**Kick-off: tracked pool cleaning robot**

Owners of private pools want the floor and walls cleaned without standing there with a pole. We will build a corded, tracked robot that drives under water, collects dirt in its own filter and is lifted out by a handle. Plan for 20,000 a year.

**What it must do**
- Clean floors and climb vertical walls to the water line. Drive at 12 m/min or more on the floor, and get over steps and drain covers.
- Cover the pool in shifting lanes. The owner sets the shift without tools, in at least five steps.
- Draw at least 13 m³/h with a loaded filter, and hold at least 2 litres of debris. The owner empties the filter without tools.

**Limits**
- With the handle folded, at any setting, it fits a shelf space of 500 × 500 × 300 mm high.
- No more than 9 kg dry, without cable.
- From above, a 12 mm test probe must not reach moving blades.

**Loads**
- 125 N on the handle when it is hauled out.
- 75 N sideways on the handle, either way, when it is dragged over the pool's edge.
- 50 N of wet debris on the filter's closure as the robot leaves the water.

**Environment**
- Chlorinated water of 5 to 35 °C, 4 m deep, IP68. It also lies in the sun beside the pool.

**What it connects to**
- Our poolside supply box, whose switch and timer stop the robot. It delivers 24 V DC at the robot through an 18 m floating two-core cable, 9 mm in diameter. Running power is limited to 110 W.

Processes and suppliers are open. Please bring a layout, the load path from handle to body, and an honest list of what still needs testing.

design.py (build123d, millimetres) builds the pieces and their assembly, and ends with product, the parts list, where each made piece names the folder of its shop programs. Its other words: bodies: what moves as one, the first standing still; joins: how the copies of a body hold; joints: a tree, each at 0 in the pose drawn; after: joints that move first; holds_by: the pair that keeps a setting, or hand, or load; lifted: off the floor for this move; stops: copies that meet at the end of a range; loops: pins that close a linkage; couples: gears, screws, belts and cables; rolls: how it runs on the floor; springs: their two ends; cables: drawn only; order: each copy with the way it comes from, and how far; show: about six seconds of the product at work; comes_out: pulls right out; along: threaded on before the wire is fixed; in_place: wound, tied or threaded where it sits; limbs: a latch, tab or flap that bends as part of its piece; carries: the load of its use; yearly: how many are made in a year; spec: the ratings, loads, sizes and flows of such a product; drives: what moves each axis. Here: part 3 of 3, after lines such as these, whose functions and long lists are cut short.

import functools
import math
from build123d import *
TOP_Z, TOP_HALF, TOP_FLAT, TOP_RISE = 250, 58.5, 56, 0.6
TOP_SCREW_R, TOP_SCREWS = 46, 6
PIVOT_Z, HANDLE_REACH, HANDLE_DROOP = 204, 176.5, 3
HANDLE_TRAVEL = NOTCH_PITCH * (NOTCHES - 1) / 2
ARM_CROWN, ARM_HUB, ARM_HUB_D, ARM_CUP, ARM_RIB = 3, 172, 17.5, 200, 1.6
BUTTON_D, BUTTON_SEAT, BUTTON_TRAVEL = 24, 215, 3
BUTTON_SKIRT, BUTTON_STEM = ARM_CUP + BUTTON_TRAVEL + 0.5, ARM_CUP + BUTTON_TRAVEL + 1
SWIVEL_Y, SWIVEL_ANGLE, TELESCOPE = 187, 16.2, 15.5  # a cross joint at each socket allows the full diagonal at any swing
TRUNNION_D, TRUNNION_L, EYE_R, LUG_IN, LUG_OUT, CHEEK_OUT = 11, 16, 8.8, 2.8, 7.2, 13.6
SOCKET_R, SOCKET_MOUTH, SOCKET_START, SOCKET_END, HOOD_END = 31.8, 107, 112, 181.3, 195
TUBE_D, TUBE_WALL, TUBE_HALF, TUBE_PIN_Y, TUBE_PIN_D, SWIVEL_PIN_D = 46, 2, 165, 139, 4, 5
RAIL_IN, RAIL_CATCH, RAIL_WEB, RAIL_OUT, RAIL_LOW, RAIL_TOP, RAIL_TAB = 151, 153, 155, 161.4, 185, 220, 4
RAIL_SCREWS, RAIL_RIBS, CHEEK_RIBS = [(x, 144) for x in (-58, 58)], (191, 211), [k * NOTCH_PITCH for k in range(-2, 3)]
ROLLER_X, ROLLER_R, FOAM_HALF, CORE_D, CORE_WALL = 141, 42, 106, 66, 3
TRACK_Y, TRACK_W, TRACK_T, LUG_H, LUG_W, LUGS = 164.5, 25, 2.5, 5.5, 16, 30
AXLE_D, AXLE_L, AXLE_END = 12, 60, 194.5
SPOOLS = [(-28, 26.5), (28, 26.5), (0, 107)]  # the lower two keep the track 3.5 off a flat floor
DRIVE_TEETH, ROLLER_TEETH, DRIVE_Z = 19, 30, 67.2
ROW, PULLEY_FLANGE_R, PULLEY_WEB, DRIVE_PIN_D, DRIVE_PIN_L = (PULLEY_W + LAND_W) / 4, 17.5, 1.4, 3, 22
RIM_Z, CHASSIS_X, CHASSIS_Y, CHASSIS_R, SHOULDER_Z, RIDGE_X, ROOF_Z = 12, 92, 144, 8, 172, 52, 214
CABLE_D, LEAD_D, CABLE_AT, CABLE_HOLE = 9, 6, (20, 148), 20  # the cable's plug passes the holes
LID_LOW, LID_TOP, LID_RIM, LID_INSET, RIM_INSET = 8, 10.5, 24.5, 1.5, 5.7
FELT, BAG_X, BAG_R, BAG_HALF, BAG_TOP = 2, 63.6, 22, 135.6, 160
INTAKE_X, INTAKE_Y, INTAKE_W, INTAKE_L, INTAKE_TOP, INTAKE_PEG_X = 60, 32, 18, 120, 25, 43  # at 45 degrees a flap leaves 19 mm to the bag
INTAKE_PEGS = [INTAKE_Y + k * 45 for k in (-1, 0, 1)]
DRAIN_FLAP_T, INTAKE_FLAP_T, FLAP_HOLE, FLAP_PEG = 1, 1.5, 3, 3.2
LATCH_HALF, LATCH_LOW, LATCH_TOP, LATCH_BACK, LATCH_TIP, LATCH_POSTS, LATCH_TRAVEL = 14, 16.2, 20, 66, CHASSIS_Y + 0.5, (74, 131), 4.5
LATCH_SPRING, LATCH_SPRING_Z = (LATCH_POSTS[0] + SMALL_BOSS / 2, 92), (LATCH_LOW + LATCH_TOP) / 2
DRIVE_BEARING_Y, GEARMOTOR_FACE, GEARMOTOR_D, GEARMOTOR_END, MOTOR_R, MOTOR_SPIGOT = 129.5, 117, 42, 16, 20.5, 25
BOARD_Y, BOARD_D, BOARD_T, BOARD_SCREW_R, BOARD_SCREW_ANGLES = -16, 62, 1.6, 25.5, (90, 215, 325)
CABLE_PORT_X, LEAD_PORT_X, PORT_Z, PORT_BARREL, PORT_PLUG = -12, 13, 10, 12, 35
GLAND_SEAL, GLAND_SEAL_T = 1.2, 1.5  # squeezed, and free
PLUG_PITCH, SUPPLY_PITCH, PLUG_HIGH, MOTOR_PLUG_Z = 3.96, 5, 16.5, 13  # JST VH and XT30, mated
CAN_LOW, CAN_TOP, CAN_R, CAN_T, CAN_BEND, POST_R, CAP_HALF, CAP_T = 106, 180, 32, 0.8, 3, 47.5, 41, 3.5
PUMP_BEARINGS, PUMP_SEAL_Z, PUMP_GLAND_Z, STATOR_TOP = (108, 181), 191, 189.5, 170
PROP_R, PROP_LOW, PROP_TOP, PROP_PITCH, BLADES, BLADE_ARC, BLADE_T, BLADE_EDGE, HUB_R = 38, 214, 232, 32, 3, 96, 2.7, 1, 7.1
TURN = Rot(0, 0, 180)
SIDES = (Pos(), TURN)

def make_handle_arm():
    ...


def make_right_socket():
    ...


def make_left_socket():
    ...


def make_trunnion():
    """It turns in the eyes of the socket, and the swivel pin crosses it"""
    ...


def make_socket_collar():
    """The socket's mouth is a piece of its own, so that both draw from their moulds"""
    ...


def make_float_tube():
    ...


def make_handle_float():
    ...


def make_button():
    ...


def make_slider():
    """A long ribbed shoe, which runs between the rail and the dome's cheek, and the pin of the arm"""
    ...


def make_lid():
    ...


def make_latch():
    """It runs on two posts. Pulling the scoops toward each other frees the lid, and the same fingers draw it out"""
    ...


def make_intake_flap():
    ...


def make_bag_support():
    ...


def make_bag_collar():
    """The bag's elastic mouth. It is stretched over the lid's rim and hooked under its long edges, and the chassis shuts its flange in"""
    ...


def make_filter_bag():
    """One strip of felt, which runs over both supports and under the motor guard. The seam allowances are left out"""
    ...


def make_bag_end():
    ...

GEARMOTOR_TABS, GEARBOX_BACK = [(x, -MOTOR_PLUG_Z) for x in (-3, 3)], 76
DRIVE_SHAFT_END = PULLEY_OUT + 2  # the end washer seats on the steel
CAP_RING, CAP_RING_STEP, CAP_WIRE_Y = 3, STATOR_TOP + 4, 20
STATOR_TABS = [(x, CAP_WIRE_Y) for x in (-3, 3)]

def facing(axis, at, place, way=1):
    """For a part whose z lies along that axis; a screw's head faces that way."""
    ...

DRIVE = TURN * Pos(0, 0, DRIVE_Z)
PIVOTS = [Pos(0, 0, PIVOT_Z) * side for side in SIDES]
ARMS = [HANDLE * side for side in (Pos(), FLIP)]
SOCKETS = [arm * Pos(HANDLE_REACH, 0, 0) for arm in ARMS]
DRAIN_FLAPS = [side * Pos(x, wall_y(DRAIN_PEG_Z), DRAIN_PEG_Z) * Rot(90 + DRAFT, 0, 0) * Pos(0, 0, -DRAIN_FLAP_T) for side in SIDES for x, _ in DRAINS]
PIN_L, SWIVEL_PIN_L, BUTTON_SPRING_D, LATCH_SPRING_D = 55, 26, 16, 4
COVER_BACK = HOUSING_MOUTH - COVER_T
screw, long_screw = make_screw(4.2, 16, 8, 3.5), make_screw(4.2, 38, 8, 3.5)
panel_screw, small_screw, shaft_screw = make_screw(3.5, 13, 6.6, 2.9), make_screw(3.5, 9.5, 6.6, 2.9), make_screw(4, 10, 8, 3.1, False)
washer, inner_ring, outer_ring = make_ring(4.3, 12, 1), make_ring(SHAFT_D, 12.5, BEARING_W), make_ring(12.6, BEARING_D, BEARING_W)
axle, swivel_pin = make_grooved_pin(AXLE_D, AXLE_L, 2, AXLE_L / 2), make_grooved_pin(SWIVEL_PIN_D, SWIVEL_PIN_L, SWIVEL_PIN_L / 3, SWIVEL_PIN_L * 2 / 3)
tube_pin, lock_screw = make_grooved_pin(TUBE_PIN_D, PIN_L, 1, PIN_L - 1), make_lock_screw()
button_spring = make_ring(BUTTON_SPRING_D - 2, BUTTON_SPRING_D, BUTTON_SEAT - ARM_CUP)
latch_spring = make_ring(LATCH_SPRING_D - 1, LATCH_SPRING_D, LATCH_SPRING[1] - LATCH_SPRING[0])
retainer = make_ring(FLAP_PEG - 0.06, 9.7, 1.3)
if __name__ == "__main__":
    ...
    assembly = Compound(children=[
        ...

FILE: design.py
        *[side * facing("z", at, RAIL_TOP - RAIL_TAB, -1) * screw for side in SIDES for at in RAIL_SCREWS],  # Rail screw
        *[pivot * make_slider() for pivot in PIVOTS],  # Slider
        *[pivot * make_button() for pivot in PIVOTS],  # Button
        *[pivot * facing("y", (0, 0), RAIL_CATCH, -1) * lock_screw for pivot in PIVOTS],  # Lock screw, nylon patch
        *[pivot * facing("y", (0, 0), ARM_CUP) * button_spring for pivot in PIVOTS],  # Button spring
        *[arm * make_handle_arm() for arm in ARMS],  # Handle arm
        SOCKETS[0] * make_right_socket(),  # Right socket-1
        SOCKETS[1] * make_left_socket(),  # Left socket-1
        *[socket * make_socket_collar() for socket in SOCKETS],  # Socket collar
        *[socket * Pos(0, SWIVEL_Y, 0) * make_trunnion() for socket in SOCKETS],  # Swivel trunnion
        *[socket * facing("x", (SWIVEL_Y, 0), SWIVEL_PIN_L / 2, -1) * swivel_pin for socket in SOCKETS],  # Swivel pin
        *[socket * facing("x", (TUBE_PIN_Y, 0), 1.2 - SOCKET_R) * tube_pin for socket in SOCKETS],  # Tube pin
        SOCKETS[0] * make_float_tube(),  # Float tube-1
        SOCKETS[0] * make_handle_float(),  # Handle float-1
        Pos() * make_lid(),  # Lid-1
        *[side * make_latch() for side in SIDES],  # Latch
        *[side * facing("y", (0, LATCH_SPRING_Z), LATCH_SPRING[0]) * latch_spring for side in SIDES],  # Latch spring
        *[side * Pos(0, y, LATCH_LOW - 1.2) * washer for side in SIDES for y in LATCH_POSTS],  # Latch washer
        *[side * facing("z", (0, y), LATCH_LOW - 1.2, -1) * small_screw for side in SIDES for y in LATCH_POSTS],  # Latch screw
        *[side * Pos(0, 0, INTAKE_TOP) * make_intake_flap() for side in SIDES],  # Intake flap
        *[side * Pos(INTAKE_PEG_X, y, INTAKE_TOP + INTAKE_FLAP_T) * retainer for side in SIDES for y in INTAKE_PEGS],  # Intake retainer
        *[side * Pos(BAG_X, 0, LID_TOP) * make_bag_support() for side in SIDES],  # Bag support
        Pos() * make_filter_bag(),  # Filter bag-1
        *[side * Pos(0, -BAG_HALF, 0) * Rot(90, 0, 0) * make_bag_end() for side in SIDES],  # Bag end
        Pos() * make_bag_collar(),  # Bag collar-1
    ])


# ---------------------------------------------------------------- product

def copies(name, *numbers):
    return [f"{name}-{k}" for k in numbers]


def first(name, count, start=1):
    return copies(name, *range(start, start + count))


def made(folder, material, finish, **more):
    return {"folder": folder, "material": material, "finish": finish, **more}


def put(names, way=None, travel=40):
    return {"put": names if isinstance(names, list) else [names], **({"from": list(way), "travel": travel} if way else {})}


def point(place, *at):
    return list((place * Pos(*at)).position)


def tapped(start, end):
    return [{"male": False, "d": 4, "pitch": 0.7, "from": start, "to": end}]


def wet_connector(thread, name, cable):
    """A socket in the drive's cover, and the plug that is screwed on it."""
    nut = {"d": thread - 2, "pitch": 1, "from": [0, 0, 4.5], "to": [0, 0, PORT_BARREL]}
    kind, housing = f"keyed two-pole IP68 connector, 10 m, {name}", {"material": "PA6", "finish": "black plastic"}
    return ({"bought": f"panel socket M{thread} with leads, of a {kind}", **housing, "threads": [{"male": True, "d": thread, "pitch": 1.5, "from": [0, 0, 0], "to": [0, 0, -8]}, {"male": True, **nut}]},
            {"bought": f"plug for a {cable} mm cable, of a {kind}", **housing, "threads": [{"male": False, **nut}]})


BLUE, GREY, SLATE, PALE, CREAM, WHITE, STEEL = "#00a9d6 plastic", "#727577 plastic", "#555d64 plastic", "#b4b7b6 plastic", "#e8e2cf plastic", "#f0f0ec plastic", "stainless steel"
UP, DOWN, FAR, NEAR, REAR, FRONT = (0, 0, 1), (0, 0, -1), (0, 1, 0), (0, -1, 0), (1, 0, 0), (-1, 0, 0)
OUT, IN = (FAR, NEAR), (NEAR, FAR)
RADIAL, ACROSS = point(Rot(0, HANDLE_DROOP, 0), 1, 0, 0), point(Rot(0, HANDLE_DROOP, 0), 0, 0, 1)
SHAFT_SCREW, LOCK_SCREW = "Shaft screw, thread lock", "Lock screw, nylon patch"
GEARMOTOR = "brushed DC gear motor 24 V 20 W, 42 mm, 36:1, 90 rpm, with a four-hole flange, a thermal cut-out, suppression capacitors and a long cross-drilled 8 mm stainless shaft"
PUMP_MOTOR = "brushed DC motor 24 V 80 W 2800 rpm, 64 mm, open frame, with suppression capacitors and an 8 mm stainless shaft, hard-chromed and polished under the seal"
UPRIGHT, SWING, TRAIL = 90 + HANDLE_DROOP, 180 + 2 * HANDLE_DROOP, 50
UNLOCKED = {"far button": -BUTTON_TRAVEL, "near button": -BUTTON_TRAVEL, "handle swing": UPRIGHT}
LOCKED, ASKEW = {"far button": 0, "near button": 0}, {"far slide": HANDLE_TRAVEL, "near slide": -HANDLE_TRAVEL}
CUPS = ("Right socket-1", "Left socket-1")


def roller_parts(k):
    ends = (2 * k + 1, 2 * k + 2)
    return [f"Roller tube-{k + 1}", f"Foam sleeve-{k + 1}", *first("Disc screw", 6, 6 * k + 1), *[c for name in ("Drum", "Roller pulley", "Disc", "Stub axle") for c in copies(name, *ends)]]


def roller_steps(k):
    steps = [put(f"Roller tube-{k + 1}"), put(f"Foam sleeve-{k + 1}", FAR, 260)]
    for n, way in zip((2 * k + 1, 2 * k + 2), (IN, OUT)[k]):
        steps += [put(f"Drum-{n}", way), put(f"Stub axle-{n}", way), put(f"Roller pulley-{n}", way, 50), put(f"Disc-{n}", way), put(first("Disc screw", 3, 3 * n - 2), way)]
    return {"group": ("front roller", "rear roller")[k], "steps": steps}


def frame_steps(k):
    return {"group": f"frame {k + 1}", "steps": [put(f"Side frame-{k + 1}"), put(first("Guide spool", 3, 3 * k + 1), IN[k], 45)]}


def frame_fitting(k):
    return [put(f"@frame {k + 1}", OUT[k], 55), put(first("Frame screw", 5, 5 * k + 1), OUT[k], 55), put(first("Bush", 2, 2 * k + 1), OUT[k], 15), put(first("Bush screw", 2, 2 * k + 1), OUT[k], 15)]


def panel_steps(k, panel):
    return {"group": f"panel {k + 1}", "steps": [
        put(panel), *[{"put": [f"{hand} corner guard-{k + 1}"], "path": [[0, 8 * IN[k][1], 0], [0, 0, -50]]} for hand in ("Left", "Right")], put(first("Guard retainer", 4, 4 * k + 1), IN[k], 10)]}


def socket_steps(k):
    return {"group": f"arm {k + 1}", "steps": [
        put(CUPS[k]), put(f"Socket collar-{k + 1}", IN[k], 15), put(f"Swivel trunnion-{k + 1}", [-v for v in ACROSS], 20), put(f"Handle arm-{k + 1}", OUT[k], 30), put(f"Swivel pin-{k + 1}", RADIAL, 40)]}


def core(finish, *way):
    """A wire in the drive housing, through places and directions in the housing's own frame."""
    return {"d": 2, "finish": finish, "through": [["frame", point(DRIVE, *at), point(TURN, *heading)] for at, heading in way]}


def port_core(x, pitch, s, finish):
    """From a socket to the back of the board, with a loop that lets it be plugged before the board is screwed on."""
    start, bow, back = x + 1.5 * s, x + 1.5 * s + math.copysign(6, x), BOARD_Y - PLUG_HIGH
    return core(finish, ((start, COVER_BACK + 8 - GLAND_SEAL, PORT_Z), FAR), ((start, back + 9, PORT_Z + 6), UP), ((start, back + 1, PORT_Z + 13), NEAR),
                ((bow, back - 7, PORT_Z - 1), DOWN), ((x + s * pitch / 2, back, 0), FAR))


def motor_core(s, finish):
    """From the board round to the motor's tabs: it is long enough to be plugged outside the housing."""
    top, (x, z) = BOARD_Y + BOARD_T + PLUG_HIGH, GEARMOTOR_TABS[1]
    return core(finish, ((s * PLUG_PITCH / 2, top, MOTOR_PLUG_Z), FAR), ((s * 11, top + 7, MOTOR_PLUG_Z + 4), (s, 0, 0)), ((s * 27, top + 5, 0), DOWN), ((s * 12, top + 2, z - 4), (-s, 0, 0)), ((s * x, GEARMOTOR_END - 5, z), FAR))


PORT_SEAT, PORT_HIGH = GLAND_SEAL - COVER_BACK, DRIVE_Z + PORT_Z
COLOURS = ((1, "red plastic"), (-1, "black plastic"))

product = {
    "name": "Tracked underwater pool cleaning robot",
    "yearly": 20000,
    "pieces": {
        "Chassis": made("chassis", "ABS", CREAM),
        "Dome": made("dome", "ASA", BLUE),
        "Top panel": made("top_panel", "ASA", GREY),
        "Fin": made("fin", "ASA", SLATE),
        "Side panel": made("side_panel", "ASA", GREY),
        "Cable side panel": made("cable_panel", "ASA", GREY),
        "Left corner guard": made("left_guard", "TPU", SLATE),
        "Right corner guard": made("right_guard", "TPU", SLATE),
        "Side frame": made("side_frame", "ABS", SLATE),
        "Bush": made("bush", "acetal (POM)", "black plastic"),
        "Guide spool": made("spool", "acetal (POM)", WHITE),
        "Track": made("track", "rubber EPDM", "#9ea8a9 rubber"),
        "Belt": {"bought": "toothed belt 162XL037, 5.08 mm pitch, polyurethane with aramid cords", "material": "TPU", "finish": "#d08a2c rubber", "grams": 9},
        "Roller tube": made("roller_tube", "PVC", PALE),
        "Foam sleeve": made("foam_sleeve", "foam", "#85858d foam"),  # open-cell PVA, which soaks full
        "Drum": made("drum", "ASA", PALE),
        "Roller pulley": made("roller_pulley", "acetal (POM)", WHITE),
        "Disc": made("disc", "ASA", PALE),
        "Stub axle": {"bought": f"grooved pin ISO 8741 {AXLE_D}x{AXLE_L}", "material": "stainless steel 316", "finish": STEEL},
        "Drive housing": made("drive_housing", "PP-GF30", WHITE),
        "Drive cover": made("drive_cover", "PP-GF30", WHITE),
        "Drive O-ring": {"bought": "ORING 65x2", "material": "rubber NBR"},
        "Gearmotor": {"bought": GEARMOTOR, "finish": "zinc steel", "grams": 640},
        "Gearmotor shaft": {"bought": GEARMOTOR, "material": "stainless steel 316", "finish": STEEL, "grams": 65, "threads": tapped([0, DRIVE_SHAFT_END, 0], [0, DRIVE_SHAFT_END - 12, 0])},
        "Heat bridge": made("heat_bridge", "aluminium 6063-T6", "aluminium"),
        "Drive pin": {"bought": f"grooved pin ISO 8742 {DRIVE_PIN_D}x{DRIVE_PIN_L}", "material": "stainless steel 316", "finish": STEEL},
        "Control board": made("board", "FR4", "green"),
        "Drive pulley": made("drive_pulley", "acetal (POM)", WHITE),
        "Pulley flange": made("pulley_flange", "acetal (POM)", WHITE),
        "Bearing inner ring": {"bought": "BEARING 608"},
        "Bearing outer ring": {"bought": "BEARING 608"},
        "Shaft seal": {"bought": "twin-lip shaft seal 8x19x7, NBR, stainless spring", "material": "rubber NBR", "finish": "black rubber", "grams": 3},
        **dict(zip(("Supply socket", "Supply plug"), wet_connector(16, "60 V 16 A", CABLE_D))),
        **dict(zip(("Lead socket", "Lead plug"), wet_connector(12, "60 V 12 A", LEAD_D))),
        "Lead gland": {"bought": "GLAND M12", "material": "PA6", "finish": GREY},
        "Supply socket seal": {"bought": f"sealing washer 16x20x{GLAND_SEAL_T}", "material": "rubber NBR", "finish": "black rubber"},
        "Lead seal": {"bought": f"sealing washer 12x16x{GLAND_SEAL_T}", "material": "rubber NBR", "finish": "black rubber"},
        "Cable clamp": made("cable_clamp", "PP-GF30", "black plastic"),
        "Grommet": {"bought": f"slit bend-relief grommet for a {CABLE_D} mm cable, {CABLE_HOLE} mm hole", "material": "rubber EPDM", "finish": "#727577 rubber", "grams": 5},
        "Pump cap": made("pump_cap", "PP-GF30", "black plastic"),
        "Pump can": made("pump_can", "stainless steel 316", STEEL),
        "Pump O-ring": {"bought": f"ORING 59x{CAP_RING}", "material": "rubber NBR"},
        "Wave washer": {"bought": "wave spring washer for a 22 mm bearing, 1.6 free", "material": "spring steel"},  # drawn flat, as high as it sits
        "Bearing shim": {"bought": "shim ring DIN 988 16x22x1.2", "material": "stainless steel 316", "finish": STEEL},
        "Pump motor stator": {"bought": PUMP_MOTOR, "finish": "zinc steel", "grams": 620},
        "Pump motor rotor": {"bought": PUMP_MOTOR, "finish": "copper", "grams": 470, "threads": tapped([0, 0, PROP_TOP], [0, 0, PROP_TOP - 12])},
        "Propeller": made("propeller", "PP-GF30", "#0b6f94 plastic"),
        "Motor guard": made("motor_guard", "PVC", WHITE),
        "Drain flap": made("drain_flap", "silicone", "#dfe6e2 rubber"),
        "Trim float": made("trim_float", "foam", "white foam"),  # closed-cell, which takes no water at 4 m
        "Handle rail": made("handle_rail", "PP-GF30", "black plastic"),
        "Slider": made("slider", "stainless steel 316", STEEL),  # investment cast; the pin is then turned and drilled
        "Button": made("button", "ASA", GREY, threads=[{"male": False, "d": 5, "pitch": 0.8, "from": [0, BUTTON_STEM, 0], "to": [0, BUTTON_SEAT - 0.5, 0]}]),
        "Button spring": made("button_spring", "stainless steel 304", STEEL),
        "Handle arm": made("handle_arm", "ASA", GREY),
        "Right socket": made("right_socket", "ASA", BLUE),
        "Left socket": made("left_socket", "ASA", BLUE),
        "Socket collar": made("socket_collar", "ASA", BLUE),
        "Swivel trunnion": made("trunnion", "acetal (POM)", "black plastic"),
        "Swivel pin": {"bought": f"grooved pin ISO 8742 {SWIVEL_PIN_D}x{SWIVEL_PIN_L}", "material": "stainless steel 316", "finish": STEEL},
        "Tube pin": {"bought": f"grooved pin ISO 8740 {TUBE_PIN_D}x{PIN_L}", "material": "stainless steel 316", "finish": STEEL},
        "Float tube": made("float_tube", "PVC", "#c3c6c8 plastic"),
        "Handle float": made("handle_float", "foam", "white foam"),  # closed-cell too

        "Lid": made("lid", "ABS", WHITE),
        "Latch": made("latch", "acetal (POM)", "#e6c619 plastic"),
        "Latch spring": made("latch_spring", "stainless steel 304", STEEL),
        "Intake flap": made("intake_flap", "rubber EPDM", "#9ea8a9 rubber"),
        "Bag support": made("bag_support", "stainless steel 316", STEEL),
        "Filter bag": made("filter_bag", "felt", "white felt"),  # polyester needle felt: the water passes through it
        "Bag end": made("bag_end", "felt", "white felt"),
        "Bag collar": made("bag_collar", "TPE", "#dfe6e2 rubber"),
        **{name: {"bought": size, "material": "stainless steel 316", "finish": STEEL} for size, names in {
            "TAPPING 4.2x16": [f"{use} screw" for use in ("Gearmotor", "Cover", "Drive", "Can", "Pump", "Guard", "Frame", "Top", "Fin", "Rail", "Anchor")],
            "TAPPING 4.2x38": ["Disc screw"],
            "TAPPING 3.5x13": ["Panel screw", "Clamp screw"],
            "TAPPING 3.5x9.5": ["Board screw", "Latch screw", "Bush screw"],
            "ISO7045 M4x10": [SHAFT_SCREW],
            "ISO4762 M5x60": [LOCK_SCREW],
            "push-on spring clip (toothed washer) for a 3.2 mm stud": ["Drain retainer", "Intake retainer", "Guard retainer"],  # drawn without its teeth
            "large washer ISO 7093 M4": ["Shaft washer", "Latch washer"]}.items() for name in names},
    },
    "bodies": {
        "frame": ["Chassis-1"],
        "drive shaft": ["Gearmotor shaft-1", "Drive pin-1", "Drive pulley-1", *first("Pulley flange", 2), "Shaft washer-1", f"{SHAFT_SCREW}-1", "Bearing inner ring-1"],
        "front roller": roller_parts(0),
        "rear roller": roller_parts(1),
        **{f"guide {k}": [f"Guide spool-{k}"] for k in range(1, 7)},
        "propeller": ["Pump motor rotor-1", "Propeller-1", "Shaft washer-2", f"{SHAFT_SCREW}-2", *copies("Bearing inner ring", 2, 3)],
        "far slider": ["Slider-1"],
        "near slider": ["Slider-2"],
        "far button": ["Button-1", f"{LOCK_SCREW}-1"],
        "near button": ["Button-2", f"{LOCK_SCREW}-2"],
        "far arm": ["Handle arm-1", "Button spring-1"],
        "near arm": ["Handle arm-2", "Button spring-2"],
        "far trunnion": ["Swivel trunnion-1", "Swivel pin-1"],
        "near trunnion": ["Swivel trunnion-2", "Swivel pin-2"],
        "far socket": ["Right socket-1", "Socket collar-1"],
        "float": ["Left socket-1", "Socket collar-2", "Float tube-1", "Handle float-1", *first("Tube pin", 2)],
        "lid": ["Lid-1", "Filter bag-1", "Bag collar-1", *first("Intake retainer", 6), *first("Latch washer", 4), *first("Latch screw", 4),
                *[c for name in ("Latch spring", "Intake flap", "Bag support", "Bag end") for c in first(name, 2)]],
        "far latch": ["Latch-1"],
        "near latch": ["Latch-2"],
    },
    "joins": [
        *[[f"Stub axle-{k}", f"Drum-{k}", "press"] for k in range(1, 5)],
        *[[f"Drum-{k}", f"Roller tube-{(k + 1) // 2}", "glue"] for k in range(1, 5)],  # solvent cement
        *[[copy, "Chassis-1", "clamp"] for copy in first("Drain retainer", 8)],
        *[[copy, "Lid-1", "clamp"] for copy in first("Intake retainer", 6)],
        *[[copy, panel, "clamp"] for k, panel in ((1, "Cable side panel-1"), (5, "Side panel-1")) for copy in first("Guard retainer", 4, k)],
        # The sleeves are stretched on, the floats are pushed on pegs, and the legs of the bag supports also spring against their sockets
        *[[f"{a}-{k}", b.format(k), how] for k in (1, 2) for a, b, how in (
            ("Foam sleeve", "Roller tube-{}", "press"), ("Trim float", "Chassis-1", "press"), ("Bag support", "Lid-1", "press"),
            ("Socket collar", CUPS[k - 1], "glue"), ("Swivel pin", "Swivel trunnion-{}", "press"), ("Tube pin", "Float tube-1", "press"))],
        ["Float tube-1", "Socket collar-2", "glue"],
        ["Handle float-1", "Float tube-1", "press"],
        ["Bag collar-1", "Lid-1", "press"],  # it is stretched over the rim, and is peeled off by hand
        *[[end, other, "sew"] for end in first("Bag end", 2) for other in ("Filter bag-1", "Bag collar-1")],
        ["Filter bag-1", "Bag collar-1", "sew"],
        ["Drive pin-1", "Gearmotor shaft-1", "press"],
        ["Heat bridge-1", "Gearmotor-1", "glue"],
        ["Pump motor stator-1", "Pump can-1", "glue"],
        ["Shaft seal-1", "Drive housing-1", "press"],
        ["Shaft seal-2", "Pump cap-1", "press"],
        # The ring in the pump cap is only a push fit, so that the wave washer can move it
        *[[f"Bearing outer ring-{k}", housing, "press"] for k, housing in ((1, "Drive housing-1"), (2, "Pump motor stator-1"), (3, "Pump cap-1"))],
        *[[f"Bearing inner ring-{k}", shaft, "press"] for k, shaft in ((1, "Gearmotor shaft-1"), (2, "Pump motor rotor-1"), (3, "Pump motor rotor-1"))],
    ],
    "joints": [
        {"name": "drive", "type": "hinge", "on": "frame", "moves": "drive shaft", "at": [0, -GEARMOTOR_FACE, DRIVE_Z], "axis": FAR},
        *[{"name": name, "type": "hinge", "on": "frame", "moves": name, "at": [x, 0, ROLLER_R], "axis": FAR} for name, x in (("front roller", -ROLLER_X), ("rear roller", ROLLER_X))],
        *[{"name": f"guide {3 * s + k + 1}", "type": "hinge", "on": "frame", "moves": f"guide {3 * s + k + 1}", "at": point(side, x, TRACK_Y, z), "axis": FAR} for s, side in enumerate(SIDES) for k, (x, z) in enumerate(SPOOLS)],
        {"name": "pump", "type": "hinge", "on": "frame", "moves": "propeller", "at": [0, 0, PROP_LOW], "axis": UP},
        *[{"name": f"{side} slide", "type": "slide", "on": "frame", "moves": f"{side} slider", "at": point(PIVOTS[k], 0, RAIL_OUT, 0), "axis": REAR, "range": [-HANDLE_TRAVEL, HANDLE_TRAVEL], "after": UNLOCKED,
           "holds_by": [f"{LOCK_SCREW}-{k + 1}", f"Handle rail-{k + 1}"]} for k, side in enumerate(("far", "near"))],
        *[{"name": f"{side} button", "type": "slide", "on": f"{side} slider", "moves": f"{side} button", "at": point(PIVOTS[k], 0, ARM_CUP, 0), "axis": OUT[k], "range": [-BUTTON_TRAVEL, 0]} for k, side in enumerate(("far", "near"))],
        # The handle swings freely at any setting of its sliders, and under water its float holds it up
        {"name": "handle swing", "type": "hinge", "on": "near slider", "moves": "near arm", "at": [0, -ARM_CUP, PIVOT_Z], "axis": NEAR, "range": [0, SWING], "holds_by": "hand"},
        {"name": "far swing", "type": "hinge", "on": "far slider", "moves": "far arm", "at": [0, ARM_CUP, PIVOT_Z], "axis": NEAR, "range": [0, SWING], "holds_by": "hand"},
        {"name": "swivel", "type": "hinge", "on": "near arm", "moves": "near trunnion", "at": point(SOCKETS[1], 0, SWIVEL_Y, 0), "axis": RADIAL, "range": [-SWIVEL_ANGLE, SWIVEL_ANGLE], "after": UNLOCKED},
        {"name": "far swivel", "type": "hinge", "on": "far arm", "moves": "far trunnion", "at": point(SOCKETS[0], 0, SWIVEL_Y, 0), "axis": RADIAL, "range": [-SWIVEL_ANGLE, SWIVEL_ANGLE], "after": UNLOCKED},
        {"name": "rock", "type": "hinge", "on": "near trunnion", "moves": "float", "at": point(SOCKETS[1], 0, SWIVEL_Y, 0), "axis": ACROSS, "range": [-SWIVEL_ANGLE, SWIVEL_ANGLE], "after": UNLOCKED},
        {"name": "telescope", "type": "slide", "on": "float", "moves": "far socket", "at": point(SOCKETS[0], 0, TUBE_PIN_Y, 0), "axis": FAR, "range": [0, TELESCOPE], "after": UNLOCKED},
        {"name": "lid", "type": "slide", "on": "frame", "moves": "lid", "at": [0, 0, RIM_Z], "axis": DOWN, "range": [0, BAG_TOP], "comes_out": True, "lifted": True,
         "after": {"far latch": -LATCH_TRAVEL, "near latch": -LATCH_TRAVEL}, "holds_by": ["Latch-1", "Chassis-1"]},
        *[{"name": f"{side} latch", "type": "slide", "on": "lid", "moves": f"{side} latch", "at": point(SIDES[k], 0, LATCH_POSTS[1], LATCH_TOP), "axis": OUT[k], "range": [-LATCH_TRAVEL, 0]} for k, side in enumerate(("far", "near"))],
    ],
    "loops": [{"between": ["far trunnion", "far socket"], "at": point(SOCKETS[0], 0, SWIVEL_Y, side * LUG_OUT), "axis": ACROSS} for side in (1, -1)],
    "stops": [
        *[{"joint": "handle swing", "at": at, "between": ["Handle arm-2", "Side panel-1"]} for at in (0, SWING)],
        *[stop for k, side in ((1, "far"), (2, "near")) for stop in (
            *[{"joint": f"{side} slide", "at": at, "between": [f"Slider-{k}", f"Handle rail-{k}"]} for at in (-HANDLE_TRAVEL, HANDLE_TRAVEL)],
            {"joint": f"{side} button", "at": 0, "between": [f"{LOCK_SCREW}-{k}", f"Handle rail-{k}"]},
            {"joint": f"{side} button", "at": -BUTTON_TRAVEL, "between": [f"Button-{k}", f"Slider-{k}"]},
            *[{"joint": f"{side} latch", "at": at, "between": [f"Latch-{k}", "Lid-1"]} for at in (-LATCH_TRAVEL, 0)])],
        {"joint": "lid", "at": 0, "between": ["Bag collar-1", "Chassis-1"]},
    ],
    "couples": [
        {"follows": "front roller", "drive": "drive", "between": ["Roller pulley-1", "Drive pulley-1"], "belt": "Belt-1"},
        {"follows": "rear roller", "drive": "drive", "between": ["Roller pulley-4", "Drive pulley-1"], "belt": "Belt-2"},
        # A track lies between drum and disc, and its cogs mesh with the middle of the pulley at both rollers
        *[{"follows": f"guide {3 * s + k}", "drive": "rear roller", "between": [f"Guide spool-{3 * s + k}", f"Roller pulley-{3 + s}"], "belt": f"Track-{s + 1}"} for s in (0, 1) for k in (1, 2, 3)],
    ],
    "springs": [spring for k, side in enumerate(("far", "near")) for spring in (
        {"copy": f"Button spring-{k + 1}", "from": [f"{side} arm", point(PIVOTS[k], 0, ARM_CUP, 0)], "to": [f"{side} button", point(PIVOTS[k], 0, BUTTON_SEAT, 0)]},
        {"copy": f"Latch spring-{k + 1}", "from": ["lid", point(SIDES[k], 0, LATCH_SPRING[0], LATCH_SPRING_Z)], "to": [f"{side} latch", point(SIDES[k], 0, LATCH_SPRING[1], LATCH_SPRING_Z)]})],
    "limbs": [
        *[{"name": f"intake {k}", "of": f"Intake flap-{k}", "box": [[INTAKE_PEG_X + 5, -40, -1], [80, 100, 3]], "at": point(SIDES[k - 1], INTAKE_PEG_X + 5, INTAKE_Y, INTAKE_TOP + INTAKE_FLAP_T),
           "axis": IN[k - 1], "range": [0, 60]} for k in (1, 2)],
        *[{"name": f"drain {k + 1}", "of": f"Drain flap-{k + 1}", "box": [[-20, -30, -1], [20, -5.5, 3]], "at": point(place, 0, -5.5, 0), "axis": (REAR, FRONT)[k // 2], "range": [0, 20]}
          for k, place in enumerate(DRAIN_FLAPS)]],
    # Both rollers are driven, and the robot runs on their sleeves at 15 m a minute. The tracks clear a flat floor, and carry it over steps and drain covers
    "rolls": {"along": FRONT, "wheels": [["front roller", "Foam sleeve-1"], ["rear roller", "Foam sleeve-2"]], "driven_by": "front roller"},
    "drives": [
        {"joint": "drive", "by": ["Gearmotor-1", "Gearmotor shaft-1"], "rated": 1.5, "peak": 3, "speed": 540},
        {"joint": "pump", "by": ["Pump motor stator-1", "Pump motor rotor-1"], "rated": 0.22, "peak": 0.6, "speed": 16800},
    ],
    # One rail: 24 V DC from the poolside box, whose switch and timer stop both motors: 4.6 A running, 11.7 A with both at their peaks. The box gives 26 V, and the floating
    # cable (2 x 1.5 mm2) takes 2. The cable is clamped at the chassis, and ends in a sealed plug on the drive's cover, whose socket leads to J1 (XT30, 15 A).
    # Pump motor, 3.4 A, chopped at 9.3 A by the comparator in U2: MOSFET Q1 and its shunt, J2 (VH, 10 A), a sealed plug, the 6 mm lead (2 x 1 mm2).
    # The lead is pushed on the motor's tabs first, and drawn back through its gland as the motor goes in.
    # Gearmotor, 1.1 A, limited to 2.4 A: H-bridge U3, J3, two wires.
    # 5 V, 15 mA from regulator U1: microcontroller U2, shunt amplifier U4 and tilt switches SW1 and SW2. Fuse F1 (T12A) cuts all. There is no brake or encoder.
    # The cable runs on for 18 m to its plug at the box; that length, the box and the firmware are left out
    "cables": [
        {"d": CABLE_D, "finish": "#7d7f83 rubber", "through": [
            ["frame", [-CABLE_PORT_X, PORT_SEAT + 18, PORT_HIGH], FAR], ["frame", [-CABLE_PORT_X, PORT_SEAT + PORT_PLUG, PORT_HIGH], FAR], ["frame", [16, 113, 112], UP],
            ["frame", [CABLE_AT[0], CHASSIS_Y - 2, CABLE_AT[1]], FAR], ["frame", [CABLE_AT[0], 192, CABLE_AT[1]], FAR], ["frame", [CABLE_AT[0], 222, CABLE_AT[1] + 5], FAR],
            ["frame", [130, 305, 85], [0.7, 0.45, -0.55]], ["frame", [250, 420, 8], [0.2, 1, -0.1]], ["frame", [195, 481, 5], [-0.9, 0.4, 0]], ["frame", [133, 513, 5], [-0.8, 0.6, 0]],
            ["frame", [-20, 652, 5], [-0.75, 0.65, 0]]]},
        {"d": LEAD_D, "finish": "black rubber", "through": [
            ["frame", [-LEAD_PORT_X, PORT_SEAT + 18, PORT_HIGH], FAR], ["frame", [-LEAD_PORT_X, PORT_SEAT + PORT_PLUG, PORT_HIGH], FAR], ["frame", [-16, 114, 106], UP], ["frame", [-8, 112, 152], UP],
            ["frame", [0, CAP_HALF + 23 + GLAND_SEAL, PUMP_GLAND_Z], NEAR], ["frame", [0, CAP_HALF - 9, PUMP_GLAND_Z], NEAR]]},
        *[port_core(x, pitch, s, finish) for x, pitch in ((CABLE_PORT_X, SUPPLY_PITCH), (LEAD_PORT_X, PLUG_PITCH)) for s, finish in COLOURS],
        *[motor_core(s, finish) for s, finish in COLOURS],
        *[{"d": 2, "finish": finish, "through": [["frame", [s, CAP_HALF - 9, PUMP_GLAND_Z], NEAR], ["frame", [2 * s, CAP_WIRE_Y, PUMP_GLAND_Z - 9], DOWN], ["frame", [s * STATOR_TABS[1][0], CAP_WIRE_Y, STATOR_TOP + 4], DOWN]]}
          for s, finish in COLOURS],
    ],
    "order": [
        # While a motor's shaft is pressed in, a sleeve backs the inner ring through the empty seat of the seal. The seal follows, greased, over the shaft's cone
        {"group": "pump", "steps": [
            put("Pump cap-1"), put("Wave washer-1", DOWN, 25), put(["Bearing outer ring-3", "Bearing inner ring-3"], DOWN, 20),
            put("Lead seal-2", FAR, 15), put("Lead gland-1", FAR, 15), put("Pump O-ring-1", DOWN, 15),
            put(["Pump motor stator-1", "Pump motor rotor-1"], DOWN, 65), put(["Bearing outer ring-2", "Bearing inner ring-2"], DOWN, 15), put("Bearing shim-1", DOWN, 15),
            put("Pump can-1", DOWN, 80), put(first("Can screw", 4), DOWN, 20),
            put("Shaft seal-2", UP, 45), put("Propeller-1", UP, 25), put("Shaft washer-2", UP, 10), put(f"{SHAFT_SCREW}-2", UP, 15)]},
        {"group": "drive cover", "steps": [
            put("Drive cover-1"), put("Drive O-ring-1", NEAR), put(["Supply socket seal-1", "Lead seal-1"], FAR, 15), put(["Supply socket-1", "Lead socket-1"], FAR, 15),
            put("Control board-1", NEAR, 15), put(first("Board screw", 3), NEAR, 15)]},
        {"group": "drive unit", "steps": [
            put("Drive housing-1"), put(["Bearing outer ring-1", "Bearing inner ring-1"], FAR, 190), put(["Gearmotor-1", "Gearmotor shaft-1"], FAR, 230),
            put(first("Gearmotor screw", 4), FAR, 185), put("Shaft seal-1", NEAR, 45), put("Heat bridge-1", FAR, 125), put("@drive cover", FAR, 50), put(first("Cover screw", 4), FAR, 20)]},
        roller_steps(0), roller_steps(1), frame_steps(0), frame_steps(1), panel_steps(0, "Cable side panel-1"), panel_steps(1, "Side panel-1"), socket_steps(0), socket_steps(1),
        {"group": "handle", "steps": [
            put("Float tube-1"), put("Handle float-1", FAR, 310), put("@arm 1", FAR, 65), put("@arm 2", NEAR, 65), put(first("Tube pin", 2), [-v for v in RADIAL], 60)]},
        {"group": "dome", "steps": [
            put("Dome-1"), put(first("Fin", 2), UP), put(first("Fin screw", 4), DOWN, 170), put("@handle", UP, 110),
            *[step for k in (0, 1) for step in (
                {"put": [f"Slider-{k + 1}"], "path": [[0, 45 * IN[k][1], 0], [0, 0, -140]]}, {"put": [f"Handle rail-{k + 1}"], "path": [[0, 8 * IN[k][1], 0], [0, 0, -140]]},
                put(first("Rail screw", 2, 2 * k + 1), DOWN, 150), {"put": [f"{LOCK_SCREW}-{k + 1}"], "path": [[0, 75 * IN[k][1], 0], [0, 0, -140]]},
                put(f"Button spring-{k + 1}", OUT[k], 25), put(f"Button-{k + 1}", OUT[k], 25))]]},
        {"group": "bag", "steps": [put("Filter bag-1"), put("Bag end-1", NEAR, 10), put("Bag end-2", FAR, 10), put("Bag collar-1", DOWN, 15)]},
        {"group": "cable clamp", "steps": [put("Cable clamp-1"), put("Cable clamp-2", FRONT, 10), put("Clamp screw-1", REAR, 15), put("Clamp screw-2", FRONT, 15)]},
        {"group": "lid", "steps": [
            put("Lid-1"), put(first("Intake flap", 2), UP, 10), put(first("Intake retainer", 6), UP, 10), put(first("Bag support", 2), UP), put("@bag", UP, 155)]},
        put("Chassis-1"),
        *[put(names, OUT[k], 20) for k in (0, 1) for names in (first("Drain flap", 2, 2 * k + 1), first("Drain retainer", 4, 4 * k + 1))],
        put("@pump", DOWN, 230), put(first("Pump screw", 4), UP, 45),
        {"put": ["@drive unit"], "path": [[0, 40, 0], [0, 0, -100]]}, put(first("Drive screw", 4), NEAR),
        put(["Supply plug-1", "Lead plug-1"], FAR, 15), put("@cable clamp", FAR, 15), put(first("Anchor screw", 2), FAR, 25),
        put("Motor guard-1", DOWN, 165), put(first("Guard screw", 4), DOWN, 180),
        put("Pulley flange-1", NEAR), put("Drive pin-1", REAR, 20), *frame_fitting(0),
        *[{"put": [f"@{name} roller"], "path": [[0, -12, 0], [x, 0, 0]]} for name, x in (("front", -80), ("rear", 80))],
        # The belts are laid on slack, each before the flange outside it, and the near bushes then tighten them. The tracks are stretched over the discs last
        {"put": ["Belt-1"], "in_place": "wound"}, put("Drive pulley-1", NEAR), {"put": ["Belt-2"], "in_place": "wound"},
        put("Pulley flange-2", NEAR), put("Shaft washer-1", NEAR), put(f"{SHAFT_SCREW}-1", NEAR), *frame_fitting(1),
        *[{"put": [name], "in_place": "wound"} for name in first("Track", 2)],
        put(first("Trim float", 2), UP, 110),
        *[step for k in (0, 1) for step in (put(f"@panel {k + 1}", OUT[k], 130), put(first("Panel screw", 2, 2 * k + 1), OUT[k], 25))],
        put("Grommet-1", FAR, 15),
        put("@dome", UP, 160), put("Top panel-1", UP), put(first("Top screw", TOP_SCREWS), UP),
        # The latches are fitted to the lid on the bench, and give way on their ramps as it is pushed in
        put("@lid", DOWN, 165), put(first("Latch spring", 2), DOWN, 15),
        *[{"put": [f"Latch-{k + 1}"], "path": [[0, LATCH_TRAVEL * IN[k][1], 0], [0, 0, -20]]} for k in (0, 1)],
        put(first("Latch washer", 4), DOWN, 15), put(first("Latch screw", 4), DOWN, 20),
    ],
    "show": [
        {"move": {"handle swing": UPRIGHT}, "seconds": 1},
        {"move": {"far button": -BUTTON_TRAVEL, "near button": -BUTTON_TRAVEL}, "seconds": 0.3},
        {"move": ASKEW, "seconds": 0.8},
        {"move": LOCKED, "seconds": 0.3},
        {"move": {"pump": 720, "intake 1": 45, "intake 2": 45}, "seconds": 0.5},
        {"move": {"drive": -720, "pump": 4320, "handle swing": UPRIGHT - TRAIL, **ASKEW}, "seconds": 1.8, "steady": True},
        {"move": {"drive": 0, "pump": 7920, "handle swing": UPRIGHT + TRAIL, **ASKEW}, "seconds": 1.8, "steady": True},
    ],
    "carries": [{"on": ["Lid-1"], "newtons": 50}],  # a full bag, lifted out of the water
    # The mass, the pump's speed and the loads are estimates; the mass is dry, without the cable.
    "spec": {"grams": 7700, "volts": 24, "watts": 110, "ip": 68, "depth_m": 4, "rpm": 2800, "celsius": [5, 35], "use": "outdoor, wet",
             # It is hauled out by its handle, which swings into line with the pull, and is dragged sideways over the pool's edge
             "loads": [{"on": "Float tube-1", "newtons": 125, "way": RADIAL}, {"on": "Float tube-1", "newtons": 75, "way": FAR}],
             "flows": [{"of": "water", "bar": 0.02, "in": [INTAKE_X, INTAKE_Y, LID_TOP], "out": [15, 5, TOP_Z - 2], "open": {"intake 1": 45, "intake 2": 45}}]},
}
